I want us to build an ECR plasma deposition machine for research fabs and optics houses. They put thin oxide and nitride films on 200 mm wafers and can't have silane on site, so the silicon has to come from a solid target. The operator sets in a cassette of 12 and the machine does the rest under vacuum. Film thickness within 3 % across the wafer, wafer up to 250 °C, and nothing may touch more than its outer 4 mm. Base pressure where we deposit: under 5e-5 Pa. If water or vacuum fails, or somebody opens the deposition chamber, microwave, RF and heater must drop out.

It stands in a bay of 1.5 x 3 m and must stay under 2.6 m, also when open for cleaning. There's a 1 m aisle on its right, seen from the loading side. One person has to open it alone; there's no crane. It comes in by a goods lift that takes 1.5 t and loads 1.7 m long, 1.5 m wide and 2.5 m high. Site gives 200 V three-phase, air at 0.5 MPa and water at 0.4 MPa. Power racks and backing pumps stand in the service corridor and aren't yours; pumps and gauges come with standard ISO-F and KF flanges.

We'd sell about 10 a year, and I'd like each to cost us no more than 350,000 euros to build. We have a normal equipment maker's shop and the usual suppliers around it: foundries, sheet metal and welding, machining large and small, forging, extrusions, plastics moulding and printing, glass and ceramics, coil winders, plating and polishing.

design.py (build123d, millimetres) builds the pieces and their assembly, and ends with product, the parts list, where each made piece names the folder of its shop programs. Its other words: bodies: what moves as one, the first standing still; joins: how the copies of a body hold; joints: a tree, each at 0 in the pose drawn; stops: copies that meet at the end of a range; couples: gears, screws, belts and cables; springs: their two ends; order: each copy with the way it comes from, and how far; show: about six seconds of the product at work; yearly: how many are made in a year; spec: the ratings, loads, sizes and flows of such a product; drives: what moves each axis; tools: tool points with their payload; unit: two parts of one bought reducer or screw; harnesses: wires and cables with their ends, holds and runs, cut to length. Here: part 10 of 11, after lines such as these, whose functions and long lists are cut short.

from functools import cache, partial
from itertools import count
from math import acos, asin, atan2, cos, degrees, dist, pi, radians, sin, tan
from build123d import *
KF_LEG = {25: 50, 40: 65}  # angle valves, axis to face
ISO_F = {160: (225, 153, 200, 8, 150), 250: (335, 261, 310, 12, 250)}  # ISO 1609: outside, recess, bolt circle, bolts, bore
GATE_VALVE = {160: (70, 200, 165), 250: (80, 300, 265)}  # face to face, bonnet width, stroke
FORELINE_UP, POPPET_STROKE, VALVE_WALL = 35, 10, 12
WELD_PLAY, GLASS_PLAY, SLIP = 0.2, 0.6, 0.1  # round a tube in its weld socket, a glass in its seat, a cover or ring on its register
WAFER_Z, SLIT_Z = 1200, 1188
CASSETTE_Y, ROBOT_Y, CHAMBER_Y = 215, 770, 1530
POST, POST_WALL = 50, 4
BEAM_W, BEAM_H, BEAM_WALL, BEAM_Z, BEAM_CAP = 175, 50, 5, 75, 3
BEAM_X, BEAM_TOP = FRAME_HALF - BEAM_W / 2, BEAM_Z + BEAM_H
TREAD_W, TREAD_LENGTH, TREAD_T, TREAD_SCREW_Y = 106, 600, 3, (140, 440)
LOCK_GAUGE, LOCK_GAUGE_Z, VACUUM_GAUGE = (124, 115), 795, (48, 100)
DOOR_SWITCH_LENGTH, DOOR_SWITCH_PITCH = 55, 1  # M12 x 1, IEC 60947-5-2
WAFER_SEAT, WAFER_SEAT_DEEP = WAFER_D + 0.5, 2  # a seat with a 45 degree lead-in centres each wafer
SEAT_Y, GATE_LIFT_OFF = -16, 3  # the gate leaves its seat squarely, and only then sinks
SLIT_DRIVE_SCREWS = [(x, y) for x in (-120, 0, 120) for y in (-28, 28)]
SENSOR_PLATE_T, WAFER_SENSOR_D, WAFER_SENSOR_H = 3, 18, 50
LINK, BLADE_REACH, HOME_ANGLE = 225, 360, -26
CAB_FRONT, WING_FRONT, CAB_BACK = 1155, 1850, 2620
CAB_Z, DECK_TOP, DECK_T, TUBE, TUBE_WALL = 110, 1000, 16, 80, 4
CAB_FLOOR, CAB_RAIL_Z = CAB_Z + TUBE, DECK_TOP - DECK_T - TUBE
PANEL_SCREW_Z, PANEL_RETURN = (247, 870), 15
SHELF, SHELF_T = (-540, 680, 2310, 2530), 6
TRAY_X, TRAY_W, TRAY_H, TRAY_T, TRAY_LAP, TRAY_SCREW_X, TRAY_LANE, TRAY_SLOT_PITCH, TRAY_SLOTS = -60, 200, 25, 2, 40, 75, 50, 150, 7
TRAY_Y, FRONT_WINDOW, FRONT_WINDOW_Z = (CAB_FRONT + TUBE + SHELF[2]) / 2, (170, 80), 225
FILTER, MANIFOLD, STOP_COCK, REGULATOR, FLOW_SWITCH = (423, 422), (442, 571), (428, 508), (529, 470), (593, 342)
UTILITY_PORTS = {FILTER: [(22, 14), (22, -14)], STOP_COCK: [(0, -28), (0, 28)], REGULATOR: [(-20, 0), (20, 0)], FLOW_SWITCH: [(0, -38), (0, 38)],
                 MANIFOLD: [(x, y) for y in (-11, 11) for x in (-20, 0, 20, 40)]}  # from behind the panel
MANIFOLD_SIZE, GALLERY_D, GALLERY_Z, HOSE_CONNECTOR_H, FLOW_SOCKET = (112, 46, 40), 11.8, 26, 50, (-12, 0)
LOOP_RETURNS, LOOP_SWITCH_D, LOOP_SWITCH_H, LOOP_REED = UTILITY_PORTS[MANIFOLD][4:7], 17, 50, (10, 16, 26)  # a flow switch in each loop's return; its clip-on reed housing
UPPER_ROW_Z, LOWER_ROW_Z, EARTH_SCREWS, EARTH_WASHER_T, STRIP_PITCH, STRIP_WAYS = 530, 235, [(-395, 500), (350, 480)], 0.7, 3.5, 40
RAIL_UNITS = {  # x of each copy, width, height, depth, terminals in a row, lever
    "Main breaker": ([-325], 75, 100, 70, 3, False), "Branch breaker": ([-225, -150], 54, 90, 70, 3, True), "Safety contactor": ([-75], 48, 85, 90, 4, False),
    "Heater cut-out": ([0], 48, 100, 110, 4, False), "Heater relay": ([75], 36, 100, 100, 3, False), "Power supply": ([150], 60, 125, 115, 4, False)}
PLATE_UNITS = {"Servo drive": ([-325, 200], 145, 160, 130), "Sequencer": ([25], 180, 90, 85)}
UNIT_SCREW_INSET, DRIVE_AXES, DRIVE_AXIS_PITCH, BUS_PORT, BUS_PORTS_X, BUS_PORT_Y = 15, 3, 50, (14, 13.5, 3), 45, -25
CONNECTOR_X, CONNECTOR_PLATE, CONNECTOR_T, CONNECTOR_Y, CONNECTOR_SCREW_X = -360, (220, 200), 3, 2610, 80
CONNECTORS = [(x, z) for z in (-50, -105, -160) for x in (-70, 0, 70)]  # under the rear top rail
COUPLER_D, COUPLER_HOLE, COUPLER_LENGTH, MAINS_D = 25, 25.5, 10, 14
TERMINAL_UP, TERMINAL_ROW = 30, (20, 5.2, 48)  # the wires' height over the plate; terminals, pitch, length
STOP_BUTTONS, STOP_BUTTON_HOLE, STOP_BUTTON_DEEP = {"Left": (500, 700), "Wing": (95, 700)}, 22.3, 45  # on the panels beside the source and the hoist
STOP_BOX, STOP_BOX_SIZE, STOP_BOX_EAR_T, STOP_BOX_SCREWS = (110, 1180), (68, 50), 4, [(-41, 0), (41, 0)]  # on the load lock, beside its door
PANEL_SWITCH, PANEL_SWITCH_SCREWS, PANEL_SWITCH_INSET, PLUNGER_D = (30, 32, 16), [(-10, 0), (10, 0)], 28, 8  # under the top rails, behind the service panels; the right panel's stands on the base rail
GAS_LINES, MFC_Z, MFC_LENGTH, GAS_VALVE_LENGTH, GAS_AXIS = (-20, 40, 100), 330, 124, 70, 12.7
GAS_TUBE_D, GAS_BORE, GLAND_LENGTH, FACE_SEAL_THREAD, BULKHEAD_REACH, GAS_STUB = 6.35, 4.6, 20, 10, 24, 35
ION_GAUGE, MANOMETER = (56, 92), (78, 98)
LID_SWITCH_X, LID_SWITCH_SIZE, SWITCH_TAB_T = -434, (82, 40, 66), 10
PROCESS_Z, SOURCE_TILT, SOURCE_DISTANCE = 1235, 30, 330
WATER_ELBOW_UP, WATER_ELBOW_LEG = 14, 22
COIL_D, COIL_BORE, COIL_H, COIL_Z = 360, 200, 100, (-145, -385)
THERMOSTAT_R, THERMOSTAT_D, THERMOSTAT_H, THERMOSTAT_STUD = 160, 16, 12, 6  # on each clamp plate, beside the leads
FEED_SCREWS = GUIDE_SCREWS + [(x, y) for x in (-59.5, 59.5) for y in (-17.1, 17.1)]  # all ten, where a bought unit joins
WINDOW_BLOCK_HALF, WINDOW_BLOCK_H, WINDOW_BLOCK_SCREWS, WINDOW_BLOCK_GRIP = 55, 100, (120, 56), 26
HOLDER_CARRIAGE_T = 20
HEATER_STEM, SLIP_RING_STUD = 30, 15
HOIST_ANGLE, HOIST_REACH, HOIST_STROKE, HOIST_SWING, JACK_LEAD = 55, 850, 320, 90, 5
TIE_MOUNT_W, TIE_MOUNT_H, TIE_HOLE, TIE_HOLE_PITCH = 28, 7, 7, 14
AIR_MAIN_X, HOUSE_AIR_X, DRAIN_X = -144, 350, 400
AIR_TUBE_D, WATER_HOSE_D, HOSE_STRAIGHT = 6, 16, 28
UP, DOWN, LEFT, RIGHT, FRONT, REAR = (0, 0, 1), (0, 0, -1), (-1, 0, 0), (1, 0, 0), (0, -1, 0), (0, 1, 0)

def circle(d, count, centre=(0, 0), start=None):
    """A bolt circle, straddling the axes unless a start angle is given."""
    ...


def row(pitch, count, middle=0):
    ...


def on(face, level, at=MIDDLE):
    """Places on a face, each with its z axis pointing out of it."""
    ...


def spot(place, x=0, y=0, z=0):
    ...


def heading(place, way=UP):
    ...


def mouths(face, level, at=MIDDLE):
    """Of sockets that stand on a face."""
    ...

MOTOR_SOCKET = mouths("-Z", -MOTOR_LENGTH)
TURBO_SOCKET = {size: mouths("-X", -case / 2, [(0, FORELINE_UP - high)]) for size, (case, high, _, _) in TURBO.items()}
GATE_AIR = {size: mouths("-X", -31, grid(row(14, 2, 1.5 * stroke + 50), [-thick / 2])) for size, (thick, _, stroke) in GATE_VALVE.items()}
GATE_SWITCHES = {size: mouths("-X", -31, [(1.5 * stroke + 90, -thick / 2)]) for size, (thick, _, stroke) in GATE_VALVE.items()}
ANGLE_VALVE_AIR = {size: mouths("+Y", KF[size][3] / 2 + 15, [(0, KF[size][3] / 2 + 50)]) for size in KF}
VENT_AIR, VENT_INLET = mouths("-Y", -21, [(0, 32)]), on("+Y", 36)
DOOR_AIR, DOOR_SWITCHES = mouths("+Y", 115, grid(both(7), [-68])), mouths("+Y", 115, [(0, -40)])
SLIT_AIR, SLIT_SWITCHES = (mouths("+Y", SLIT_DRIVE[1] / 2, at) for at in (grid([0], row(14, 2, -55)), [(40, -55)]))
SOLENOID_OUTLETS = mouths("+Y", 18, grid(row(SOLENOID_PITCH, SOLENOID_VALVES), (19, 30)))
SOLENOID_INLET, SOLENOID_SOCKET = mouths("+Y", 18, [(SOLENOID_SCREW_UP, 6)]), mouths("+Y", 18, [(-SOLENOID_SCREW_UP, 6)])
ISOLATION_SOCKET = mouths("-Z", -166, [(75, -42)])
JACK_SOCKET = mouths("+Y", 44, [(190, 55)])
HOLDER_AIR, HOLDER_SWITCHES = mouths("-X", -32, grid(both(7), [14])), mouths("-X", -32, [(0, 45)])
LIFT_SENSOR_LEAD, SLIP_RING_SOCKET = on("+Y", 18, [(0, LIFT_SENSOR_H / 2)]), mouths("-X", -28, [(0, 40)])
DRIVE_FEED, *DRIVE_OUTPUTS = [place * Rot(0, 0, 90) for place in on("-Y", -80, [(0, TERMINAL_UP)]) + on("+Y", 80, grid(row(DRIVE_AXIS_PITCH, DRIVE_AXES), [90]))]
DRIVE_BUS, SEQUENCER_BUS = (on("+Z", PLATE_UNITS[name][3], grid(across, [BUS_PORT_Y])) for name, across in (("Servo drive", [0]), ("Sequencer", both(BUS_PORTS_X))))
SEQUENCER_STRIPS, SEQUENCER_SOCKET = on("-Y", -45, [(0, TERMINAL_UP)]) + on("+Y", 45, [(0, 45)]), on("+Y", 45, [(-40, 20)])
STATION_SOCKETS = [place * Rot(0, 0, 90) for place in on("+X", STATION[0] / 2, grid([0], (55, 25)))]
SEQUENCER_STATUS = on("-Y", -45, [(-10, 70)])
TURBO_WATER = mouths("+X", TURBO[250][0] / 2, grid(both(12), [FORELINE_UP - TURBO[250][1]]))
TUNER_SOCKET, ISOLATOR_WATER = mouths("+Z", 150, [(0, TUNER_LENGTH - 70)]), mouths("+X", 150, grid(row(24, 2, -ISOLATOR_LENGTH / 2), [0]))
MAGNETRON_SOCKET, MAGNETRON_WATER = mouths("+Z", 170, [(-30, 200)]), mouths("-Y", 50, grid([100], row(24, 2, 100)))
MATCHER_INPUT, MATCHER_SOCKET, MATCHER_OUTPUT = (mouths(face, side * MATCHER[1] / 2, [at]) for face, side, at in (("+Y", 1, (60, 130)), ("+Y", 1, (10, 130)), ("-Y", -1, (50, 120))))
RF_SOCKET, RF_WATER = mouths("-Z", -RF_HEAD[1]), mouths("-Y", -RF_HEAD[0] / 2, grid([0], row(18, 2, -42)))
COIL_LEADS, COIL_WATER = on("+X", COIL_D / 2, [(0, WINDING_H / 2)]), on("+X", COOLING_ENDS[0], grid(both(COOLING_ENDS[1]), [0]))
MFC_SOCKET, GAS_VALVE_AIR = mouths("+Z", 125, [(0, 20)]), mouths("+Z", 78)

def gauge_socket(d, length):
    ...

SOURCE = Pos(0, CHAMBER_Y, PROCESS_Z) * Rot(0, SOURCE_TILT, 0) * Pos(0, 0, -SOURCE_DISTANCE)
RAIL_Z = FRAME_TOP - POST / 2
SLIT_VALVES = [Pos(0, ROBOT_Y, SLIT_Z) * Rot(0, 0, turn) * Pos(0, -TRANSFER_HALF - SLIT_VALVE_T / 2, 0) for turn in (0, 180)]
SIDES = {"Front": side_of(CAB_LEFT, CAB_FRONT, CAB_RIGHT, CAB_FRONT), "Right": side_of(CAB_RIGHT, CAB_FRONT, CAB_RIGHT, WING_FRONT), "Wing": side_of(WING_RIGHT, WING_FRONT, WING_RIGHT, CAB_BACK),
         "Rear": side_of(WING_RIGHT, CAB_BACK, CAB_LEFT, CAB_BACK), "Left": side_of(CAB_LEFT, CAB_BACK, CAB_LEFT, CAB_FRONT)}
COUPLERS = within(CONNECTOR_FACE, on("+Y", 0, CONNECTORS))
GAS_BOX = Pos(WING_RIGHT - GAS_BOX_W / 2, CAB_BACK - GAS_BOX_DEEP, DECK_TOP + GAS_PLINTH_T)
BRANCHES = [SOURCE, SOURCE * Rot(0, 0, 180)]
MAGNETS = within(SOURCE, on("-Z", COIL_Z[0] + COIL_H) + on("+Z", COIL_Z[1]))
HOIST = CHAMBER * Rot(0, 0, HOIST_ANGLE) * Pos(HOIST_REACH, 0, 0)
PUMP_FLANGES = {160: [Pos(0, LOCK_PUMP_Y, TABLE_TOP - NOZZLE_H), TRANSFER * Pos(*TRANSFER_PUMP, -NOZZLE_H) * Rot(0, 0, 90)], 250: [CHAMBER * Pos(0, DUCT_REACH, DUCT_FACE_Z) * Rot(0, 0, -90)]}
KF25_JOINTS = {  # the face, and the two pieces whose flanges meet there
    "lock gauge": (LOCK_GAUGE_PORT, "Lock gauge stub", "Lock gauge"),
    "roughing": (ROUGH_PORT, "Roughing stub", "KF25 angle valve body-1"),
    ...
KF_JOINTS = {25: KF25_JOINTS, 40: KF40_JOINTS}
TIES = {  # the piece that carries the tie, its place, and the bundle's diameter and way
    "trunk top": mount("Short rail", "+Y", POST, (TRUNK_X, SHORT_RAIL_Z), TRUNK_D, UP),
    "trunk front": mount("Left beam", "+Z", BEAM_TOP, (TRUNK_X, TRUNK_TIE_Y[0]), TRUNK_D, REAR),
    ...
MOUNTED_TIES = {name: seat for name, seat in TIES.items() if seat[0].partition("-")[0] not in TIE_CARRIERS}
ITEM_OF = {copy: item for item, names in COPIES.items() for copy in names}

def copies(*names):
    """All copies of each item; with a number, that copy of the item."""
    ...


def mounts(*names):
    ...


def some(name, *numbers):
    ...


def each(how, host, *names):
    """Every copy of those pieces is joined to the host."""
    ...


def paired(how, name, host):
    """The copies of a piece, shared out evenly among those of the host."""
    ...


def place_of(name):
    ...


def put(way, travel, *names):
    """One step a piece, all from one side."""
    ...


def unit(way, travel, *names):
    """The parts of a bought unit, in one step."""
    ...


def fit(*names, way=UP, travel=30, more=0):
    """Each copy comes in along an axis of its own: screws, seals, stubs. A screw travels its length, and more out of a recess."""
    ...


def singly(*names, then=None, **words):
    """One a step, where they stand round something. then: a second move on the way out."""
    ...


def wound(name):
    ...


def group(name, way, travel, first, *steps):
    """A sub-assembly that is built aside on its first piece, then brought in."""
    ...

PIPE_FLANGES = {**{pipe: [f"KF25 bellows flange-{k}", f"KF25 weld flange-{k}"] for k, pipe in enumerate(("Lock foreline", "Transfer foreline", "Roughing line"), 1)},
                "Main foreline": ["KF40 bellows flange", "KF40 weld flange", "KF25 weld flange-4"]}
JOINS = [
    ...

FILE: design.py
    *each("weld", "Rear side rail-1", "Station post", "Rear post-1"),
    *each("weld", "Rear side rail-2", "Frame post-3", "Rear post-2"),
    *each("weld", "Cross rail-1", "Station post", "Frame post-3"),
    *each("weld", "Cross rail-2", "Rear post"),
    *each("weld", "Base tie-2", *some("Foot boss", 6, 7)),
    *each("weld", "Sill", "Left jamb", "Right jamb"),
    *each("weld", "Header", "Left jamb", "Right jamb"),
    # Load lock: TIG, vacuum tight
    *each("weld", "Lock floor", "Lock flange", "Lock left wall", "Lock right wall", "Lock back", "Lock nozzle", "Lock gauge stub"),
    *each("weld", "Lock roof", "Lock flange", "Lock left wall", "Lock right wall", "Lock back"),
    *each("weld", "Lock left wall", "Lock flange", "Lock back"),
    *each("weld", "Lock right wall", "Lock flange", "Lock back", "Roughing stub", "Vent stub"),
    *paired("press", "Hinge bearing outer ring", "Hinge block"),
    # Lift, cassette, transfer chamber and robot
    *each("weld", "Lift bellows flange", "Lift bellows"),
    *each("press", "Lift ball screw", "Lift bearing inner ring"),
    *each("press", "Lift foot plate", "Lift bearing outer ring-1"),
    *each("press", "Lift head plate", "Lift bearing outer ring-2"),
    *each("snap", "Lift guard", "Grommet"),
    *each("press", "Cassette platform", "Cassette pin"),
    *each("rests", "Cassette platform", "Cassette plate-1"),
    *[join for comb in copies("Cassette comb") for join in each("rests", comb, *copies("Wafer")[:-1])],
    *each("weld", "Transfer chamber", "Transfer nozzle", "Transfer gauge stub", "Transfer roughing stub", "Transfer vent stub"),
    *each("press", "Elbow hub", "Elbow bearing outer ring"),
    *each("press", "Elbow post", "Elbow bearing inner ring"),
    *each("press", "Wrist hub", "Wrist bearing outer ring"),
    *each("press", "Forearm", "Wrist bearing inner ring"),
    # Cabinet frame: MIG fillets
    *each("weld", "Front base rail", *some("Long rail", 1, 3), *some("Corner post", 1, 2), *some("Foot boss", 1, 2), *some("Dock boss", 1, 2)),
    *each("weld", "Rear base rail", *some("Long rail", 1, 3), "Wing side rail-1", *some("Corner post", 4, 5), *some("Foot boss", 3, 4)),
    *each("weld", "Wing base rail", "Long rail-3", "Wing side rail-1", "Corner post-3", "Side post-2", "Foot boss-5"),
    *each("weld", "Front top rail", *some("Long rail", 2, 4), *some("Corner post", 1, 2)),
    *each("weld", "Rear top rail", *some("Long rail", 2, 4), "Wing side rail-2", *some("Corner post", 4, 5)),
    *each("weld", "Wing top rail", "Long rail-4", "Wing side rail-2", "Corner post-3", "Side post-2"),
    *each("weld", "Side post-1", *some("Long rail", 3, 4), "Matcher plate"),
    *each("weld", "Corner post-2", "Matcher plate", "Dock boss-3"),
    *each("weld", "Shelf", *some("Long rail", 1, 3)),
    *each("weld", "Deck", "Front top rail", "Rear top rail", "Wing top rail", *some("Long rail", 2, 4), "Wing side rail-2", "Gas plinth"),
    # Electrics
    *each("snap", "Long DIN rail", *RAIL_UNITS, "Terminal row-1"),
    *[join for k in (1, 2) for join in each("snap", f"Short DIN rail-{k}", f"Terminal row-{k + 1}")],
    *each("weld", "Deck", "Plate lug"),
    *paired("snap", "Wireway lid", "Wireway"),
    # Gas box; the tubes by orbital TIG
    *each("weld", "Gas box", "Exhaust collar"),
    *paired("weld", "Face seal gland", "Gas inlet tube"),
    # Process chamber and source: TIG, vacuum tight
    *each("weld", "Chamber floor", "Chamber leg", "Chamber shell", "Source nozzle", *some("Gas stub", 2, 3)),
    *each("weld", "Chamber shell", "Chamber flange", "Slit port", "Pump duct", "Viewport stub", "Ion gauge stub", "Manometer stub"),
    *each("weld", "Pump downpipe", "Pump duct", "Pump flange", "Process roughing stub", "Process vent stub"),
    *each("weld", "Source nozzle", "Nozzle flange", "RF stub"),
    *each("weld", "Chamber flange", "Switch tab"),
    *each("press", "Chamber flange", "Lid pillar"),

    *each("rests", "Chamber floor", "Wall liner"),
    *each("weld", "Plasma chamber", "Source flange", "Jacket baffle", "Water jacket", "Water elbow"),
    *each("weld", "Source flange", "Gas stub-1"),
    *paired("weld", "Coil jacket", "Yoke plate"),
    *each("weld", "Yoke plate-2", "Pole piece"),
    *[join for k in (1, 2) for join in (*each("glue", f"Yoke plate-{k}", f"Magnet coil-{2 * k - 1}"), *each("glue", f"Clamp plate-{k}", f"Magnet coil-{2 * k}"))],
    *paired("glue", "Magnet coil", "Cooling plate"),  # heat-conducting epoxy on glass cloth
    *paired("glue", "Cooling tube", "Cooling plate"),
    *each("braze", "Backing sleeve", "Backing ring", "Stem socket"),
    *each("glue", "Backing ring", "Target"),  # conductive elastomer bond
    # Each KF clamp draws two flanges together
    *[join for size, joints in KF_JOINTS.items() for k, (_, *flanges) in enumerate(joints.values(), 1) for flange in flanges
      for join in each("clamp", flange, *some(f"KF{size} clamp half", 2 * k - 1, 2 * k))],
    # Forelines: orbital TIG, vacuum tight
    *[join for pipe in PIPE_FLANGES for join in each("weld", pipe, *PIPE_FLANGES[pipe])],
    *each("clamp", "Lock foreline", *some("KF25 pipe clamp half", 1, 2)),
    *each("clamp", "Transfer foreline", *some("KF25 pipe clamp half", 3, 4)),
    *each("clamp", "Main foreline", "KF40 pipe clamp half"),
    # Waveguide: TIG
    *[[leg, flange, "weld"] for leg, flange in zip(copies("Branch leg", "Feed guide"), copies("Guide flange", "Feed flange"))],
    *paired("weld", "Branch corner", "Branch leg"),
    *paired("weld", "Branch corner", "Branch side"),
    *each("weld", "Tee bar", "Tee flange", "Tee stem"),
    *each("weld", "Tee stem", "Feed guide"),
    # Holder, covers and hoist
    *each("weld", "Holder base", "Holder bellows"),
    *each("press", "Holder shaft", "Holder bearing inner ring"),
    *each("rests", "Wafer holder", copies("Wafer")[-1]),
    *each("weld", "Holder cover", "Holder cover top"),
    *each("glue", "Holder cover", "Cover window"),
    *each("weld", "Shutter cover", "Shutter cover top"),
    *each("weld", "Hoist base", "Hoist post"),
    *each("press", "Hoist base", "Swing stop pin"),
    *each("weld", "Mast tube", "Mast foot", "Mast head", "Rail pad"),
    *each("press", "Hoist post", "Mast bearing inner ring"),
    *each("press", "Mast foot", "Mast bearing outer ring-1"),
    *each("press", "Mast head", "Mast bearing outer ring-2"),
    *each("weld", "Hoist arm", "Hoist carriage", "Lid pad", "Nut pad"),
    *each("weld", "Terminal box floor", "Terminal box wall"),
    *[join for k, (host, *_) in enumerate(MOUNTED_TIES.values(), 1) for join in each("glue", host, f"Tie mount-{k}")],
]


def kf_steps(joint, opening=25):
    """The side from which a KF joint is made, the step of its ring, and those of its clamp."""
    size = 25 if joint in KF25_JOINTS else 40
    k, way = list(KF_JOINTS[size]).index(joint) + 1, heading(KF_JOINTS[size][joint][0], DOWN if joint.startswith("trap") else UP)
    return way, put(way, 10, f"KF{size} centring ring-{k}"), fit(*some(f"KF{size} clamp half", 2 * k - 1, 2 * k), way=REAR, travel=max(opening, size - 5))


def clamped(joint, *names, travel=20, opening=25):
    way, ring_step, clamp_steps = kf_steps(joint, opening)
    return [*ring_step, *unit(way, travel, *names), *clamp_steps]


def rf_steps():
    way, ring_step, clamp_steps = kf_steps("RF", 75)
    return [*ring_step, *group("RF stem", way, 110, "RF feedthrough", *singly("RF stem seal", travel=35)), *clamp_steps]


def piped(pipe, *joints, then=()):
    """A pipe gets its flanges, and is clamped in at those joints. then: further moves on the way out."""
    ways, rings, clamps = zip(*map(kf_steps, joints))
    welded, _ = group(pipe.lower(), ways[0], 5, pipe, *fit(*PIPE_FLANGES[pipe]))
    return [*sum(rings, []), welded, {"put": ["@" + pipe.lower()], "path": [[5 * v for v in ways[0]], *then]}, *sum(clamps, [])]


def pipe_clamp_steps(size, k):
    lower, upper = some(f"KF{size} pipe clamp half", 2 * k - 1, 2 * k)
    return [*singly(lower, way=LEFT, travel=130, then=(0, 0, -30)), *fit(upper, *some(f"KF{size} pipe clamp screw", 2 * k - 1, 2 * k))]


def pump_steps(name, size, k, hidden=()):
    """hidden: the bolts that are led in from the side, and that move."""
    count, pumps = ISO_F[size][3], len(PUMP_FLANGES[size])
    bolts, aside = range((k - 1) * count + 1, k * count + 1), {bolt: move for numbers, move in hidden for bolt in numbers}
    return [*put(DOWN, 10, f"ISO{size} centring ring-{k}"), *unit(DOWN, 10, f"{name} gate valve body-{k}", f"{name} gate valve gate-{k}"),
            *[step for bolt in bolts for step in singly(f"{name} gate valve screw-{bolt}", then=aside.get(bolt))],
            *put(DOWN, 10, f"ISO{size} centring ring-{k + pumps}"), *put(DOWN, 100, f"{name} turbo pump-{k}"), *singly(*some(f"{name} turbo screw", *bolts))]


def panel_switch_steps(k, way):
    return [*put(way, 60, f"Panel switch-{k}"), *fit(*some("Panel switch screw", 2 * k - 1, 2 * k))]


def panel_screws_of(*sides):
    count = 2 * len(PANEL_SCREW_Z)
    return [f"Panel screw-{list(SIDES).index(side) * count + k + 1}" for side in sides for k in range(count)]


def bearing_step(name, k, way, travel):
    return unit(way, travel, f"{name} inner ring-{k}", f"{name} outer ring-{k}")


def motor_steps(name):
    return [*unit(heading(place_of(f"{name} case-1"), DOWN), 50, f"{name} case", f"{name} shaft"), *fit(f"{name} screw")]


def slit_valve_steps(k, way):
    """The gate is screwed on its drive, and the two go in from below, clear of the seat."""
    count, off_seat = len(SLIT_DRIVE_SCREWS), heading(SLIT_VALVES[k - 1], (0, GATE_LIFT_OFF, 0))
    insert = [{"put": [f"Slit drive {part}-{k}" for part in ("case", "slide", "rods")]}, *put(UP, 140, f"Slit drive seal-{k}"), *put(UP, 50, f"Slit gate-{k}"),
              *fit(*some("Slit gate screw", 2 * k - 1, 2 * k), f"Slit gate seal-{k}", more=8)]
    return group(f"slit valve {k}", way, 100, f"Slit valve body-{k}", {"group": f"slit gate {k}", "steps": insert}, {"put": [f"@slit gate {k}"], "path": [off_seat, (0, 0, -170)]},
                 *fit(*some("Slit drive screw", *range((k - 1) * count + 1, k * count + 1)), f"Slit port seal-{k}", f"Slit bonnet seal-{k}"))


def magnet_steps(k, travel, *pole):
    """The can is potted on the bench, slid up the tie rods, and held by four nuts of its own."""
    inward = heading(MAGNETS[k - 1])
    return [*group(f"magnet {k}", SOURCE_DOWN, travel, f"Yoke plate-{k}",
                   *put(inward, 130, *pole, f"Coil jacket-{k}", f"Magnet coil-{2 * k - 1}", f"Cooling plate-{k}", f"Cooling tube-{k}", f"Magnet coil-{2 * k}", f"Clamp plate-{k}", f"Coil thermostat-{k}")),
            *singly(*some("Tie rod nut", *range(4 * k - 3, 4 * k + 1)), travel=travel - COIL_H)]


def branch_steps(k):
    out, pair = heading(BRANCHES[k - 1], REAR), (2 * k - 1, 2 * k)
    inward = [-v for v in out]
    return group(f"branch {k}", out, 40, f"Branch side-{k}", *put(inward, 60, *some("Branch corner", *pair), *some("Branch leg", *pair), *some("Guide flange", *pair)))


SOURCE_UP, SOURCE_DOWN = heading(SOURCE), heading(SOURCE, DOWN)
TO_CHAMBER = heading(HOIST, LEFT)

FRONT_FRAME_STEPS = [
    {"put": copies("Left beam")}, *put(RIGHT, 50, "Base tie", "Foot bar", "Right beam", "Cable hook"), *put(LEFT, 30, "Lashing lug"), *fit("Beam cap", "Frame post", "Rear post", "Valve post", "Station post", *some("Foot boss", 6, 7)),
    *fit("Earth washer-4", "Earth screw-4"), *put(FRONT, 60, "Short rail"), *put(UP, 60, "Cross rail", "Front side rail", "Rear side rail"),
    *unit(DOWN, 30, "Front caster fork", "Front caster wheel"), *fit("Front caster screw"), *put(DOWN, 30, "Foot block"), *fit("Foot block screw"), *put(DOWN, 60, "Front levelling foot"),
    *put(DOWN, 100, *some("Rear levelling foot", 6, 7)), *fit(*some("Foot locknut", 6, 7)),
    *put(FRONT, TREAD_LENGTH, "Tread plate"), *fit("Tread screw", "Table", "Table screw", *some("Solenoid block", 1, 2), *some("Solenoid block screw", 1, 2, 3, 4))]

LOAD_LOCK_STEPS = [
    *unit(DOWN, 100, "Door actuator case", "Door actuator pinion"), *fit("Door actuator screw"),
    *group("load lock", UP, 160, "Lock floor", *put(UP, 30, "Lock flange", "Lock left wall", "Lock right wall", "Lock back", "Lock roof"), *put(DOWN, 30, "Lock nozzle"), *fit("Lock gauge stub", "Roughing stub", "Vent stub"),
           *clamped("lock gauge", "Lock gauge")),
    *fit("Lock floor screw"),
    *group("lift bellows", DOWN, 110, "Lift bellows flange", *put(DOWN, 30, "Lift bellows"), *put(DOWN, 550, "Lift shaft"), *put(UP, 100, "Lift flange seal")),
    *put(DOWN, 450, "Lift neck"), *singly("Lift neck screw"),
    *group("lift head", DOWN, 280, "Lift head plate", *bearing_step("Lift bearing", 2, DOWN, 15), *fit("Lift upper buffer")), *singly("Lift head screw", more=12),
    *group("lift slide", DOWN, 20, "Lift spine", *fit("Lift rail", "Lift rail screw", "Lift sensor", "Lift sensor screw"), *put(DOWN, 170, "Lift block"), *put(REAR, 30, "Lift carriage"), *fit("Lift block screw"),
           *unit(DOWN, 320, "Lift ball screw", "Lift ball nut"), *fit("Lift nut screw"),
           *group("lift foot", DOWN, 130, "Lift foot plate", *bearing_step("Lift bearing", 1, UP, 15), *fit("Lift lower buffer"), *motor_steps("Lift motor")),
           *fit("Spine foot screw", "Lift pulley", "Lift pulley set screw"), *wound("Lift belt")),
    *fit("Spine top screw", more=8), *fit("Lift shaft screw", more=25),
    *group("platform", FRONT, 300, "Cassette platform", *fit("Cassette pin")), *fit("Platform screw", more=8),
    *group("cassette", UP, 15, "Cassette plate-1", *put(UP, 30, "Cassette comb", "Cassette stop bar", "Cassette plate-2"), *fit("Cassette screw"), {"put": copies("Wafer")[:-1], "path": [(0, 0, 2 * WAFER_SEAT_DEEP), (0, 160, 0)]}),
    *group("surround", FRONT, 60, "Sill", *put(LEFT, 30, "Left jamb"), *put(RIGHT, 30, "Right jamb"), *put(UP, 30, "Header")), *fit("Sill screw", "Door seal"),
    *[step for k in (1, 2) for step in group(f"hinge block {k}", FRONT, 30, f"Hinge block-{k}", *bearing_step("Hinge bearing", k, UP, 15))], *fit("Hinge block screw", "Hinge shim"),
    *group("door", FRONT, 60, "Door", *fit("Door pane seal", "Door pane", "Pane cushion", "Window frame", "Window frame screw", "Door flag", "Door flag screw", "Door knob"), *put(FRONT, 40, "Hinge leaf"), *fit("Hinge leaf screw")),
    *put(UP, 330, "Drive pin"), *put(DOWN, 120, "Hinge pin"), *fit("Knuckle set screw", "Pinion set screw", "Door switch", "Stop box", "Stop box screw"),
    *group("lift guard", REAR, 170, "Lift guard", *fit("Grommet")), *fit("Lift guard screw"),
    *pump_steps("Small", 160, 1, [((1, 8), (45, 0, 0)), ((2, 7), (100, 0, 0)), ((3, 6), (-100, 0, 0)), ((4, 5), (-45, 0, 0))]), *clamped("lock foreline", "KF25 angle valve body-2", "KF25 angle valve poppet-2"),
    *clamped("vent", "Vent valve-1"), *clamped("roughing", "KF25 angle valve body-1", "KF25 angle valve poppet-1"), *clamped("trap top", "Foreline trap"),
    *put(DOWN, 230, "Trap bracket"), *fit("Trap bracket screw"), *singly("Trap screw"), *clamped("trap bottom", "Isolation valve", "Isolation valve coil"),
    *clamped("tee top", "KF25 tee-1"), *piped("Roughing line", "roughing outlet", "tee branch"), *piped("Lock foreline", "tee outlet", then=[(0, 80, 0), (0, 0, 25)]), *pipe_clamp_steps(25, 1)]

TRANSFER_STEPS = [
    *slit_valve_steps(1, REAR), *fit(*some("Slit port screw", 1, 2, 3, 4)),
    *group("transfer chamber", UP, 420, "Transfer chamber", *put(DOWN, 30, "Transfer nozzle"), *fit("Transfer gauge stub", "Transfer roughing stub", "Transfer vent stub", "Transfer leg", "Turn motor pillar"),
           *put(DOWN, 10, "Robot feedthrough seal"), *unit(DOWN, 90, "Robot feedthrough housing", "Robot outer shaft", "Robot inner shaft"), *fit("Robot feedthrough screw", more=5),
           *put(DOWN, 50, "Turret pulley", "Turret cup"), *fit("Turret cup screw"), *put(DOWN, 60, "Reach coupling"),
           *group("reach drive", DOWN, 45, "Reach motor plate", *motor_steps("Reach motor")), *fit("Reach plate screw", "Reach coupling set screw"),
           *group("turn drive", DOWN, 240, "Turn motor plate", *motor_steps("Turn motor"), *fit("Turn pulley", "Turn pulley set screw")), *fit("Turn plate screw"), *wound("Turn belt"),
           *pump_steps("Small", 160, 2), *put(LEFT, 280, "Turn guard-2"), *put(FRONT, 140, "Turn guard-1"), *fit("Turn guard screw")),
    *fit("Transfer leg screw", more=60), *fit(*some("Slit bonnet screw", 1, 2, 3, 4)),
    *group("upper arm", UP, 140, "Upper arm", *put(DOWN, 75, "Elbow post"), *fit("Elbow post screw", "Upper arm idler", "Upper arm idler screw"),
           *group("elbow", UP, 60, "Elbow hub", *bearing_step("Elbow bearing", 1, DOWN, 10), *bearing_step("Elbow bearing", 2, UP, 10))),
    *fit("Shoulder pulley", "Shoulder pulley screw"), *wound("Upper arm belt"), *put(UP, 100, "Upper arm lid"), *fit("Upper arm lid screw"),
    *group("forearm", UP, 80, "Forearm", *fit("Forearm idler", "Forearm idler screw")), *fit("Forearm screw", "Elbow pulley", "Elbow pulley set screw"),
    *group("wrist", UP, 70, "Wrist hub", *bearing_step("Wrist bearing", 1, DOWN, 10), *bearing_step("Wrist bearing", 2, UP, 15)),
    *fit("Wrist washer", "Wrist screw"), *wound("Forearm belt"), *fit("Forearm lid", "Forearm lid screw", "Robot blade", "Robot blade screw"),
    *clamped("transfer foreline", "KF25 angle valve body-3", "KF25 angle valve poppet-3"), *clamped("transfer gauge", "Transfer gauge"),
    *clamped("transfer roughing", "KF25 angle valve body-4", "KF25 angle valve poppet-4"), *clamped("transfer vent", "Vent valve-2"),
    *clamped("transfer tee", "KF25 tee-2"), *piped("Transfer foreline", "transfer outlet"), *pipe_clamp_steps(25, 2),
    *fit("Transfer lid seal", "Transfer lid"), *fit("Transfer lid screw", more=15), *slit_valve_steps(2, REAR), *fit(*some("Slit bonnet screw", 5, 6, 7, 8))]

CABINET_STEPS = [
    *put(REAR, 30, *some("Long rail", 1, 3), "Rear base rail"), *put(RIGHT, 90, "Wing base rail", "Wing side rail-1"), *fit(*copies("Foot boss")[:-2], "Corner post", "Dock boss", "Side post", "Shelf", "Matcher plate", "Earth washer-3", "Earth screw-3"),
    *put(UP, 90, "Front top rail", "Rear top rail", *some("Long rail", 2, 4), "Wing top rail", "Wing side rail-2"),
    *group("deck", UP, 150, "Deck", *put(DOWN, 30, "Plate lug")), *put(UP, 90, "Gas plinth"),
    *unit(DOWN, 30, "Rear caster fork", "Rear caster wheel"), *fit("Rear caster screw", *copies("Foot locknut")[:-2]), *unit(DOWN, 85, *copies("Rear levelling foot")[:-2]),
    *group("process chamber", UP, 150, "Chamber floor", *put(DOWN, 30, "Chamber leg"), *put(SOURCE_DOWN, 40, "Source nozzle", "Nozzle flange"), *fit("RF stub", *some("Gas stub", 2, 3), "Chamber shell"),
           *put(FRONT, 50, "Slit port"), *put(REAR, 50, "Pump duct"), *put(DOWN, 30, "Pump downpipe", "Pump flange"), *fit("Viewport stub", "Ion gauge stub", "Manometer stub", "Process roughing stub", "Process vent stub", "Chamber flange"), *put(LEFT, 30, "Switch tab")),
    *fit("Chamber leg screw"), *pump_steps("Main", 250, 1, [((1, 2, 11, 12), (0, -60, 0))]),
    *clamped("main foreline", "KF40 angle valve body", "KF40 angle valve poppet"), *piped("Main foreline", "main outlet"), *pipe_clamp_steps(40, 1),
    *clamped("process roughing", "KF25 angle valve body-5", "KF25 angle valve poppet-5"), *clamped("process vent", "Vent valve-3"),
    *fit("Solenoid block-3", *some("Solenoid block screw", 5, 6))]

SOURCE_STEPS = [
    *group("plasma chamber", SOURCE_DOWN, 100, "Source flange", *put(SOURCE_DOWN, 150, "Plasma chamber"), *fit("Jacket baffle", way=REAR, travel=100),
           *put(SOURCE_DOWN, 150, "Water jacket", "Water elbow"), *put(SOURCE_UP, 160, "Source liner"), *fit("Gas stub-1", "Source seal", "Lower shield", "Target insulator-1"),
           *group("target", SOURCE_UP, 20, "Backing ring", *put(SOURCE_UP, 45, "Backing sleeve"), *fit("Stem socket"), *put(SOURCE_UP, 45, "Target")), *put(SOURCE_UP, 60, "Target insulator-2", "Outer shield", "Upper shield"), *fit("Shield screw")),
    *singly("Source screw"), *rf_steps(),
    *singly("Tie rod", way=DOWN), *put(SOURCE_DOWN, 400, "Short spacer"), *magnet_steps(1, 390),
    *group("window block", SOURCE_DOWN, 20, "Window block", *fit("Window block seal", "Microwave window", "Window cushion")), *fit("Window block screw", more=WINDOW_BLOCK_H - WINDOW_BLOCK_GRIP),
    *put(SOURCE_DOWN, 260, "Long spacer"), *magnet_steps(2, 150, "Pole piece"),
    *branch_steps(1), *branch_steps(2),
    *group("tee", SOURCE_DOWN, 100, "Tee bar", *fit("Tee flange"), *put(SOURCE_DOWN, 30, "Tee stem"), *put(REAR, 60, "Feed guide", "Feed flange")),
    *put(REAR, 30, "Flexible guide", "Tuner"), *group("magnetron", LEFT, 400, "Magnetron head", *put(SOURCE_DOWN, 20, "Magnetron stand"), *fit("Magnetron screw")),
    *singly("Guide flange screw", more=8, then=heading(SOURCE, (250, 0, 0))),
    *[step for name in ("Feed flange screw", "Tuner screw", "Isolator screw") for k in range(1, len(FEED_SCREWS) + 1) for step in singly(f"{name}-{k}", then=heading(SOURCE, (250, 0, 0)) if k in (4, 6) else None)],
    *fit("Stand screw", "RF matcher", "Matcher screw"),
    *clamped("ion gauge", "Ion gauge"), *clamped("manometer", "Manometer"), *fit("Lid switch", "Lid switch screw"), *put(UP, 350, "Wall liner"), *fit("Lid seal", "Lid pillar")]

LID_STEPS = group(
    "lid", UP, HOIST_STROKE, "Chamber lid", *fit("Lid switch key", "Lid guide", "Lid guide screw"), *put(UP, 10, "Holder base seal", "Shutter feedthrough seal"),
    *group("holder base", UP, 30, "Holder base", *fit("Holder bellows", "Holder bellows flange")), *fit("Holder base screw", "Guide shaft", more=10),
    *unit(UP, 30, "Holder cylinder case", "Holder cylinder rod"), *fit("Holder cylinder screw"), *put(UP, 10, "Seal housing O-ring"),
    # The shaft is pressed into the lower bearing while a tube can reach its inner ring through the empty housing. The poles go over it, and are charged
    # with magnetic fluid; the upper bearing is then pressed on by its inner ring, with the shaft's hub on the anvil.
    *group("rotary seal", UP, 350, "Seal housing", *bearing_step("Holder bearing", 1, UP, 90), *put(DOWN, 160, "Holder shaft"), *put(UP, 160, "Seal spacer-1"),
           *group("lower pole", UP, 160, "Pole ring-1", *put(UP, 15, "Pole O-ring-1")), *put(UP, 160, "Seal magnet"),
           *group("upper pole", UP, 160, "Pole ring-2", *put(UP, 15, "Pole O-ring-2")), *put(UP, 160, "Seal spacer-2"), *bearing_step("Holder bearing", 2, UP, 160),
           *put(UP, 160, "Seal cap"), *fit("Seal cap screw"), *put(UP, 65, "Shaft locknut")),
    *put(UP, 140, "Holder carriage"), *fit("Seal housing screw", "Holder rod screw", more=HOLDER_CARRIAGE_T / 2), *put(UP, 140, "Ball bush"), *fit("Ball bush screw", "Spin motor pillar", "Slip ring pillar"),
    *group("spin drive", UP, 130, "Spin motor plate", *motor_steps("Spin motor"), *fit("Spin motor pulley", "Spin motor pulley set screw")), *fit("Spin plate screw"),
    *put(UP, 50, "Holder pulley"), *fit("Holder pulley set screw"), *wound("Spin belt"),
    *group("holder", DOWN, 40, "Holder disc", *put(DOWN, 40, "Heater", "Wafer holder"), *fit("Holder disc screw"), {"put": copies("Wafer")[-1:], "path": [(0, 0, 12), (0, -230, 0)]}), *singly("Holder hub screw"),
    *put(UP, 10, "Slip ring seal"), *unit(UP, 30, "Slip ring rotor", "Slip ring stator"), *fit("Slip ring screw"),
    *unit(UP, 310, "Shutter feedthrough housing", "Shutter shaft"), *fit("Shutter feedthrough screw"), *put(DOWN, 20, "Shutter blade"), *fit("Shutter blade screw"),
    *put(UP, 140, "Shutter base"), *fit("Shutter base screw", "Shutter motor pillar"), *put(UP, 60, "Shutter coupling"),
    *group("shutter drive", UP, 45, "Shutter motor plate", *motor_steps("Shutter motor")), *fit("Shutter plate screw", "Shutter coupling set screw"))

HOIST_STEPS = [
    *group("hoist post", UP, 30, "Hoist base", *fit("Hoist post", "Swing stop pin")), *fit("Hoist base screw"),
    *group("mast", UP, 980, "Mast foot", *fit("Mast tube", "Mast head", "Rail pad"), *bearing_step("Mast bearing", 1, DOWN, 30),
           *fit("Hoist rail", "Hoist rail screw", "Hoist buffer"), *unit(DOWN, 330, *some("Hoist block", 2, 4)), *unit(DOWN, 130, *some("Hoist block", 1, 3)),
           *group("hoist arm", TO_CHAMBER, 180, "Hoist arm", *put(heading(HOIST, RIGHT), 30, "Hoist carriage"), *put(DOWN, 30, "Lid pad", "Nut pad")), *fit("Hoist block screw", "Jack pedestal", more=6),
           *unit(UP, 700, "Jack case", "Jack motor", "Jack screw"), *singly("Jack case screw"), *put(DOWN, 90, "Jack nut"), *singly("Jack nut screw")),
    *bearing_step("Mast bearing", 2, UP, 30), *fit("Post cap", "Post cap screw", "Lid pad screw", "Levelling screw", more=24), *unit(UP, 75, "Index plunger body", "Index plunger pin"), *fit("Mast cover", way=REAR, travel=114), *fit("Mast cover screw", "Terminal box pillar"),
    *group("terminal box", UP, 420, "Terminal box floor", *fit("Terminal box wall", way=FRONT), *fit("Short DIN rail-2", "Box rail screw", "Terminal row-3", *some("Cable gland", 2, 3), *some("Gland nut", 10, 11))),
    *fit("Terminal box screw")]

UTILITY_STEPS = [
    *put(UP, 40, "Cable tray"), *fit("Tray screw", more=30),
    *group("utilities", FRONT, 30, "Utility panel", *unit(FRONT, 30, "Water filter head", "Water filter bowl"), *unit(FRONT, 30, "Flow switch", "Flow switch valve"), *fit("Water manifold", "Port plug", "Hose connector", "Stop cock", "Air regulator", "Utility screw", "Loop flow switch")),
    *group("electrics", UP, 5, "Electrics plate", *fit("Long DIN rail", "Short DIN rail-1", "DIN rail screw", "Wireway", "Wireway screw", *some("Earth washer", 1, 2), *some("Earth screw", 1, 2), *RAIL_UNITS, *some("Terminal row", 1, 2)),
           *fit(*PLATE_UNITS, "Electric unit screw", "Board spacer", "Interlock board", "Board screw")), *fit("Utility panel screw", "Electrics plate screw", "Plate lug screw", "Gas box", "Exhaust collar"),
    *[step for k, side in enumerate((LEFT, REAR, RIGHT), 1) for step in panel_switch_steps(k, side)],
    *group("connectors", REAR, 80, "Connector plate", *fit("Multipole coupler", "High voltage coupler", "RF coupler", "Cable gland-1", *some("Gland nut", *range(1, len(CONNECTORS) + 1)))),
    *singly("Connector plate screw", then=(CONNECTOR_PLATE[0], 0, 0)),
    *group("gas panel", REAR, 200, "Gas panel", *fit("Mass flow controller"), *fit("Gas valve", way=FRONT), *fit("Gas unit screw", "Solenoid block-4", *some("Solenoid block screw", 7, 8))), *fit("Gas box screw"),
    *[step for k in (1, 2, 3) for step in group(f"gas inlet {k}", UP, 11, f"Gas inlet tube-{k}", *fit(*some("Face seal gland", 2 * k - 1, 2 * k), way=DOWN))],
    *put(REAR, 30, "Bulkhead nut"), *fit("Gas bulkhead"),
    *fit("Front panel", way=FRONT), *fit(*panel_screws_of("Front"))]

COVER_STEPS = [
    *fit("Wireway lid"), *put(FRONT, 180, "Lift cover"), *fit("Lift cover screw"), *put(REAR, 30, "Gas box cover"), *fit("Gas cover screw"), *put(UP, 60, "Terminal box cap"), *fit("Terminal cap screw"),
    *group("shutter cover", UP, 310, "Shutter cover", *fit("Shutter cover top")), *fit("Shutter cover screw"),
    *group("holder cover", UP, 410, "Holder cover", *fit("Holder cover top"), *put(REAR, 20, "Cover window")), *fit("Holder cover screw"),
    *[step for k, (side, way, knob) in enumerate((("Left", LEFT, "Stop button-1"), ("Wing", RIGHT, "Stop button-2"), ("Rear", REAR, "Breaker handle")), 1)
      for step in group(f"{side.lower()} panel", way, 50, f"{side} panel", *fit(knob, f"Ring nut-{k}", travel=50))],
    {"put": copies("Right panel"), "path": [(0, -5, 0), (30, 0, 0)]},  # it slides clear of the utility panel's edge
    *fit(*panel_screws_of("Left", "Wing", "Rear", "Right"))]

ORDER = [*FRONT_FRAME_STEPS, *fit("IO station", "IO station screw"), *LOAD_LOCK_STEPS, *TRANSFER_STEPS,
         *group("process module", REAR, 100, "Front base rail", *CABINET_STEPS, *SOURCE_STEPS, *LID_STEPS, *HOIST_STEPS, *panel_switch_steps(4, FRONT), *panel_switch_steps(5, RIGHT), *UTILITY_STEPS),
         *fit(*some("Slit port screw", 5, 6, 7, 8)), *put(LEFT, 60, "Dock nut-1"), *put(RIGHT, 80, *some("Dock nut", 2, 3)), *singly("Dock screw", more=POST),
         *fit("Sight glass seal", "Sight glass", "Sight glass cushion", "Sight ring", "Sight ring screw", "Sensor plate", "Sensor plate screw", "Wafer sensor"),
         *singly(*mounts(*MOUNTED_TIES)), *COVER_STEPS]


def joint(name, kind, base, body, place, travel=None, way=UP, **words):
    return {"name": name, "type": kind, "on": base, "moves": body, "at": spot(place), "axis": heading(place, way), **({"range": travel} if travel else {}), **words}


def drive(name, fixed, moving, rated, peak, speed, brake=False):
    return {"joint": name, "by": copies(fixed, moving), "rated": rated, "peak": peak, "speed": speed, "brake": brake}


def belt(follows, driver, wheel, driving_wheel, band):
    return {"follows": follows, "drive": driver, "between": copies(wheel, driving_wheel), "belt": copies(band)[0]}


def stop(name, at, first, second):
    return {"joint": name, "at": at, "between": copies(first, second)}


def mate(copy, name, place):
    return [copy, name, spot(place), heading(place)]


def shoulder_angle(reach):
    return round(degrees(asin((reach - BLADE_REACH) / (2 * LINK))) - HOME_ANGLE, 2)


TO_CASSETTE, TO_HOLDER = shoulder_angle(ROBOT_Y - CASSETTE_Y), shoulder_angle(CHAMBER_Y - ROBOT_Y)
PICK_DROP, HAND_OVER = 15, WAFER_Z - PROCESS_Z + SLIP  # the cassette sinks to leave a wafer on the blade; the holder comes down to the blade's seat

# Bought valves: joint, fixed and moving part, stroke, its way, force.
VALVES = [("lock pump gate", "Small gate valve body-1", "Small gate valve gate-1", GATE_VALVE[160][2], REAR, 900),
          ("transfer pump gate", "Small gate valve body-2", "Small gate valve gate-2", GATE_VALVE[160][2], REAR, 900),
          ("main pump gate", "Main gate valve body-1", "Main gate valve gate-1", GATE_VALVE[250][2], REAR, 900),
          ("roughing valve", "KF25 angle valve body-1", "KF25 angle valve poppet-1", POPPET_STROKE, UP, 300),
          ("lock foreline valve", "KF25 angle valve body-2", "KF25 angle valve poppet-2", POPPET_STROKE, UP, 300),
          ("transfer foreline valve", "KF25 angle valve body-3", "KF25 angle valve poppet-3", POPPET_STROKE, UP, 300),
          ("transfer roughing valve", "KF25 angle valve body-4", "KF25 angle valve poppet-4", POPPET_STROKE, UP, 300),
          ("process roughing valve", "KF25 angle valve body-5", "KF25 angle valve poppet-5", POPPET_STROKE, UP, 300),
          ("main foreline valve", "KF40 angle valve body-1", "KF40 angle valve poppet-1", POPPET_STROKE, UP, 300)]
ROUGHING_VALVES = [name for name, *_ in VALVES if "roughing" in name]
SLITS = {1: "lock slit", 2: "process slit"}
GATES = [("lock", "Small gate valve body-1", 160), ("transfer", "Small gate valve body-2", 160), ("main", "Main gate valve body-1", 250)]


# ======== Wiring ========
def end(name, by, mouth, **words):
    """mouth: in the frame of that copy."""
    place = place_of(name) * mouth[0]
    return {"on": copies(name)[0], "by": by, "at": spot(place), "out": heading(place), **({} if "exit" in words else {"row": heading(place, RIGHT)}), **words}


def fitting(name, port):
    return end(name, "fitting", port)


def fittings(name, ports):
    return [fitting(name, [port]) for port in ports]


def valve_outlets(k, *ports):
    """Each valve has two: 0 and 1 are the first one's."""
    return fittings(f"Solenoid block-{k}", [SOLENOID_OUTLETS[port] for port in ports])


def earth_ring(k, out):
    place = place_of(f"Earth screw-{k}")
    return {"on": copies(f"Earth screw-{k}")[0], "by": "ring M6", "at": spot(place), "out": out, "row": heading(place)}


def terminals(name, high, across, side, by="ferrule", level=TERMINAL_UP):
    """side: -1 above, 1 below."""
    face, place = "+Y" if side > 0 else "-Y", place_of(name)
    return end(name, by, on(face, side * high / 2, [(0, level)]), pins={str(k): spot(place, x, side * high / 2, level) for k, x in enumerate(across, 1)})


def rail_terminals(label, name):
    _, wide, high, _, poles, _ = RAIL_UNITS[ITEM_OF[copies(name)[0]]]
    return {f"{label} {word}": terminals(name, high, row(wide / poles, poles), side) for word, side in (("top", -1), ("foot", 1))}


def row_terminals(label, k):
    ways, pitch, high = TERMINAL_ROW
    return {f"{label} {word}": terminals(f"Terminal row-{k}", high, row(pitch, ways), side) for word, side in (("top", -1), ("foot", 1))}


def outside(at, out):
    return {"by": "open", "at": at, "out": out}


def tie(name):
    host, place, d, along = TIES[name]
    carrier, up = (mounts(name), TIE_MOUNT_H) if name in MOUNTED_TIES else (copies(host), 0)
    return {"tie": carrier[0], "at": spot(place, z=up + d / 2), "along": along}


def tray_ties(label, lane, d):
    return {f"{label} tray {k}": {"tie": "Cable tray-1", "at": (TRAY_X + lane * TRAY_LANE, y, CAB_FLOOR + SHELF_T + TRAY_T + d / 2), "along": REAR}
            for k, y in enumerate(row(-TRAY_SLOT_PITCH, TRAY_SLOTS, TRAY_Y), 1)}


def along_tray(label):
    """Tied at every second slot."""
    return [station for k in range(1, TRAY_SLOTS + 1, 2) for station in (2 * TRAY_SLOT_PITCH, f"{label} tray {k}")][1:]


def fork(at, along, **words):
    return {"at": at, "along": along, **words}


def fan(ports, straight=HOSE_STRAIGHT):
    """Where the hoses to one unit part: the further out, the wider its fittings stand."""
    middle = sum((Vector(port["at"]) for port in ports), Vector()) / len(ports)
    spread = max(dist(port["at"], tuple(middle)) for port in ports)
    return fork(spot(Pos(middle + Vector(ports[0]["out"]) * (straight + 2 * spread))), ports[0]["out"])


def wireway_forks(k):
    """The slots at which the bundle parts."""
    (first, names), *inner, _ = WIREWAY_TAPS[k].items()
    return [first] * (len(names) > 1) + [x for x, _ in inner]


def on_hoist(x, y, z):
    return spot(HOIST, x, y, z)


AXES = ("lift", "turn", "reach", "spin", "shutter", "jack")
GASES = ("argon", "oxygen", "nitrogen")
COUPLER_SOCKET = mouths("-Z", -COUPLER_LENGTH)
FANS = {  # units with several fittings side by side
    "lock valves": valve_outlets(1, 0, 1, 2, 4, 6, 7, 8),
    "transfer valves": valve_outlets(2, 0, 1, 2, 3, 4, 5, 6, 8, 10),
    "process valves": valve_outlets(3, 0, 1, 2, 4, 6),
    "holder valve": valve_outlets(3, 10, 11),
    **{f"{part} gate air": fittings(valve, GATE_AIR[size]) for part, valve, size in GATES},
    **{f"{name} air": fittings(f"Slit drive case-{k}", SLIT_AIR) for k, name in SLITS.items()},
    "door air": fittings("Door actuator case", DOOR_AIR),
    "holder air": fittings("Holder cylinder case", HOLDER_AIR),
    "manifold loops": [fitting(f"Hose connector-{k}", on("+Z", HOSE_CONNECTOR_H)) for k in (1, 2, 3)] + [fitting(f"Loop flow switch-{k}", on("+Z", LOOP_SWITCH_H)) for k in (1, 2, 3)],
    **{f"{label} water": fittings(name, ports) for label, name, ports in (
        ("target", "RF feedthrough", RF_WATER), ("upper coil", "Cooling tube-1", COIL_WATER), ("lower coil", "Cooling tube-2", COIL_WATER),
        ("turbo", "Main turbo pump", TURBO_WATER), ("magnetron", "Magnetron head", MAGNETRON_WATER), ("isolator", "Magnetron head", ISOLATOR_WATER))},
}

ENDS = {
    "mains": outside(spot(COUPLERS[2], z=60), FRONT),
    "mains jacket": {"by": "strip", "at": (-215, 2490, 850), "along": RIGHT},
    "earth": earth_ring(1, UP), "panel earth": earth_ring(2, DOWN), "cabinet earth": earth_ring(3, FRONT), "front frame earth": earth_ring(4, REAR),
    **rail_terminals("main", "Main breaker"), **rail_terminals("load breaker", "Branch breaker-1"), **rail_terminals("control breaker", "Branch breaker-2"),
    **rail_terminals("contactor", "Safety contactor"), **rail_terminals("cut-out", "Heater cut-out"), **rail_terminals("relay", "Heater relay"), **rail_terminals("supply", "Power supply"),
    **row_terminals("common", 1), **row_terminals("field", 2), **row_terminals("box", 3),
    **{f"{axis} drive": end(f"Servo drive-{k // DRIVE_AXES + 1}", "pluggable 5.08 8", [DRIVE_OUTPUTS[k % DRIVE_AXES]], keyed="coding pins") for k, axis in enumerate(AXES)},
    **{f"drive feed {k}": end(f"Servo drive-{k}", "pluggable 5.08 6", [DRIVE_FEED]) for k in (1, 2)},
    **{f"drive bus {k}": end(f"Servo drive-{k}", "RJ45", DRIVE_BUS) for k in (1, 2)},
    **{f"sequencer bus {k}": end("Sequencer", "RJ45", [port], keyed="either port serves") for k, port in enumerate(SEQUENCER_BUS, 1)},
    "status": end("Sequencer", "pluggable 3.81 8", SEQUENCER_STATUS),
    **{f"{part} strip": end("Sequencer", "spring", [strip], pitch=STRIP_PITCH) for part, strip in zip(("panel", "station"), SEQUENCER_STRIPS)},
    "process plug": end("Sequencer", "D-sub 44", SEQUENCER_SOCKET, fitted_in_place=True),
    **{f"{part} plug": end("IO station", "D-sub 44", [mouth], keyed="coded jack screws") for part, mouth in zip(("lock", "transfer"), STATION_SOCKETS)},
    **{ref: {"board": "Interlock board-1", "ref": ref} for ref in ("J1", "J2", "J3", "J4")},
    **{f"{job} coupler": end(f"Multipole coupler-{k}", "M23", COUPLER_SOCKET, keyed="coded insert") for k, job in enumerate(("release", "lock pump", "transfer pump", "main pump"), 3)},
    **{f"{axis} motor": end(f"{axis.title()} motor case", "M17", MOTOR_SOCKET) for axis in AXES[:3]},
    "spin motor": end("Spin motor case", "M17", MOTOR_SOCKET, exit=LEFT),
    "shutter motor": end("Shutter motor case", "M17", MOTOR_SOCKET, exit=REAR),
    "jack motor": end("Jack motor", "M17", JACK_SOCKET, exit=DOWN),
    "lock pump": end("Small turbo pump-1", "M23", TURBO_SOCKET[160]),
    "transfer pump": end("Small turbo pump-2", "M23", TURBO_SOCKET[160], exit=DOWN),
    "main pump": end("Main turbo pump", "M23", TURBO_SOCKET[250], exit=LEFT),
    **{f"{part} solenoids": end(f"Solenoid block-{k}", "M8 8", SOLENOID_SOCKET) for k, part in enumerate(("lock", "transfer", "process", "gas"), 1)},
    **{f"{part} air": fitting(f"Solenoid block-{k}", SOLENOID_INLET) for k, part in enumerate(("lock", "transfer", "process", "gas"), 1)},
    **{f"{part} gate reeds": end(valve, "M8 4", GATE_SWITCHES[size]) for part, valve, size in GATES},
    **{f"{name} reeds": end(f"Slit drive case-{k}", "M8 4", SLIT_SWITCHES) for k, name in SLITS.items()},
    **{f"{job} air": fitting(f"KF25 angle valve body-{k}", ANGLE_VALVE_AIR[25]) for k, job in enumerate(("roughing", "lock foreline", "transfer foreline", "transfer roughing", "process roughing"), 1)},
    "main foreline air": fitting("KF40 angle valve body", ANGLE_VALVE_AIR[40]),
    **{f"{job} {medium}": fitting(f"Vent valve-{k}", port) for k, job in enumerate(("vent", "transfer vent", "process vent"), 1) for medium, port in (("air", VENT_AIR), ("gas", VENT_INLET))},
    "transfer bypass": fitting("KF25 angle valve body-4", on("+X", KF_LEG[25])),
    "transfer branch": fitting("KF25 tee-2", on("+X", KF_LEG[25])),
    "process bypass": fitting("KF25 angle valve body-5", on("-Z", -KF_LEG[25])),
    "process branch": fitting("KF25 weld flange-4", on("+Z", 0)),
    "door reeds": end("Door actuator case", "M8 4", DOOR_SWITCHES),
    "holder reeds": end("Holder cylinder case", "M8 4", HOLDER_SWITCHES),
    **{f"door switch {k}": end(f"Door switch-{k}", "lead", on("+Z", DOOR_SWITCH_LENGTH)) for k in (1, 2)},
    **{f"lift sensor {k}": end(f"Lift sensor-{k}", "lead", LIFT_SENSOR_LEAD) for k in (1, 2, 3)},
    **{f"wafer sensor {k}": end(f"Wafer sensor-{k}", "M12 4", mouths("+Z", WAFER_SENSOR_H), exit=LEFT) for k in (1, 2)},
    "isolation coil": end("Isolation valve coil", "M12 2", ISOLATION_SOCKET, exit=LEFT),
    "lock gauge": end("Lock gauge", "M12 4", gauge_socket(*VACUUM_GAUGE)),
    "transfer gauge": end("Transfer gauge", "M12 4", gauge_socket(*VACUUM_GAUGE)),
    "ion gauge": end("Ion gauge", "M12 4", gauge_socket(*ION_GAUGE), exit=DOWN),
    "manometer": end("Manometer", "M12 5", gauge_socket(*MANOMETER)),
    "lid switch": end("Lid switch", "lead", on("+Y", LID_SWITCH_SIZE[1] / 2, [(0, LID_SWITCH_SIZE[2] / 2)])),
    **{f"{side.lower()} stop": end(f"Stop button-{k}", "screw", on("-Z", -STOP_BUTTON_DEEP), pitch=10) for k, side in enumerate(STOP_BUTTONS, 1)},
    "front stop": end("Stop box", "lead", on("-X", -STOP_BOX_SIZE[0] / 2, [(20, STOP_BOX_SIZE[1] / 2)])),
    **{f"{side} panel switch": end(f"Panel switch-{k}", "screw", [place * Rot(0, 0, turn) for place in on(face, level, [(0, -PANEL_SWITCH[2] / 2)])], pitch=8)
       for k, side, face, level, turn in ((1, "left", "-X", -PANEL_SWITCH[0] / 2, 90), (2, "rear", "+Y", PANEL_SWITCH[1] / 2, 0), (3, "wing", "+Y", PANEL_SWITCH[1] / 2, 0),
                                         (4, "utility", "-X", -PANEL_SWITCH[0] / 2, 90), (5, "right", "+Y", PANEL_SWITCH[1] / 2, 0))},
    "flow switch": end("Flow switch", "M8 3", on("-Z", 0, [FLOW_SOCKET])),
    **{f"loop switch {k}": end(f"Loop flow switch-{k}", "lead", on("-Y", -LOOP_REED[1], [(0, LOOP_SWITCH_H / 2)]), pitch=4) for k in (1, 2, 3)},
    "slip ring": end("Slip ring stator", "M17 7", SLIP_RING_SOCKET, exit=DOWN, keyed="coded insert"),

    **{f"regulator {job}": fitting("Air regulator", on("-Z", 0, [port])) for job, port in zip(("outlet", "inlet"), UTILITY_PORTS[REGULATOR])},
    **{f"{label} {job}": fitting(name, on("-Z", 0, [port])) for label, name, ports in (
        ("filter", "Water filter head", UTILITY_PORTS[FILTER][::-1]), ("cock", "Stop cock", UTILITY_PORTS[STOP_COCK]), ("meter", "Flow switch", UTILITY_PORTS[FLOW_SWITCH][::-1]))
       for job, port in zip(("inlet", "outlet"), ports)},
    **{f"manifold {job}": fitting(f"Hose connector-{k}", on("+Z", HOSE_CONNECTOR_H)) for job, k in (("inlet", 4), ("outlet", 5))},
    **{f"jacket water {k}": fitting(f"Water elbow-{k}", on("-Y", -WATER_ELBOW_LEG, [(0, WATER_ELBOW_UP)])) for k in (1, 2)},
    **{f"winding {k}": end(f"Magnet coil-{k}", "solder", COIL_LEADS, pitch=12) for k in (1, 2, 3, 4)},  # to its tails, in the jacket's gap
    **{f"thermostat {k}": end(f"Coil thermostat-{k}", "lead", on("+X", THERMOSTAT_D / 2, [(0, THERMOSTAT_H - 4)])) for k in (1, 2)},
    "coil coupler": end("Multipole coupler-1", "M23 8", COUPLER_SOCKET, keyed="coded insert", amps=30, mm2=4),
    "tuning coupler": end("Multipole coupler-2", "M23 12", COUPLER_SOCKET, keyed="coded insert"),
    "magnetron coupler": end("High voltage coupler", "mould", COUPLER_SOCKET),
    "RF coupler": end("RF coupler", "mould", COUPLER_SOCKET),
    "magnetron": end("Magnetron head", "mould", MAGNETRON_SOCKET),
    "tuner": end("Tuner", "M12 4", TUNER_SOCKET),
    "matcher": end("RF matcher", "M12 4", MATCHER_SOCKET),
    "matcher input": end("RF matcher", "mould", MATCHER_INPUT),
    "matcher output": end("RF matcher", "mould", MATCHER_OUTPUT),
    "target": end("RF feedthrough", "mould", RF_SOCKET, exit=FRONT),
    **{f"{gas} controller": end(f"Mass flow controller-{k}", "M12 5", MFC_SOCKET, exit=DOWN, keyed="lead lengths") for k, gas in enumerate(GASES, 1)},
    **{f"{gas} {job} air": fitting(f"Gas valve-{2 * k - below}", GAS_VALVE_AIR) for k, gas in enumerate(GASES, 1) for below, job in enumerate(("inlet", "outlet"))},
    **{f"{gas} valve": valve_outlets(4, 2 * k)[0] for k, gas in enumerate(GASES, 2)},
    **{f"{gas} tee": {"by": "splice", "at": spot(GAS_BOX, x - 30, 150, MFC_Z - 10), "along": UP} for gas, x in zip(GASES, GAS_LINES)},
    **{f"{gas} outlet": fitting(f"Gas valve-{2 * k - 1}", on("-Y", -GAS_VALVE_LENGTH / 2, [(0, GAS_AXIS)])) for k, gas in enumerate(GASES, 1)},
    **{f"{gas} inlet": fitting(f"Gas stub-{k}", on("+Z", GAS_STUB)) for k, gas in enumerate(GASES, 1)},
    "heater": end("Heater", "lead", on("+Z", HEATER_STEM)),
    "slip ring rotor": end("Slip ring rotor", "solder", on("-Z", -SLIP_RING_STUD),
                           pins={str(k): spot(place_of("Slip ring rotor"), x, y, -SLIP_RING_STUD) for k, (x, y) in enumerate(circle(6, 7), 1)}),
    "house drain": outside((DRAIN_X, CAB_BACK + 60, 80), FRONT),
    "gas tee": {"by": "splice", "at": (520, 2000, 560), "along": UP},
    "rear tee": {"by": "splice", "at": (120, 1930, 520), "along": RIGHT},
    "front tee": {"by": "splice", "at": (AIR_MAIN_X, 740, BEAM_TOP - BEAM_H / 2), "along": REAR},
    "house air": outside((HOUSE_AIR_X, CAB_BACK + 60, 80), FRONT),
    "house nitrogen": outside((110, 1030, 20), UP),
    "rear nitrogen": outside((-260, CAB_BACK + 60, DECK_TOP + 10), FRONT),
    "vent tee": {"by": "splice", "at": (318, 960, RAIL_Z), "along": REAR},
    "house water": outside((100, 1650, WATER_HOSE_D), RIGHT),
    **{f"{name} {k}": port for name, ports in FANS.items() for k, port in enumerate(ports, 1)},
}

UPPER_TAPS = {-225: ["load breaker top"], -150: ["control breaker top"], -75: ["contactor top"], 0: ["cut-out top"], 75: ["relay top"], 150: ["supply top"], 275: ["common top"]}
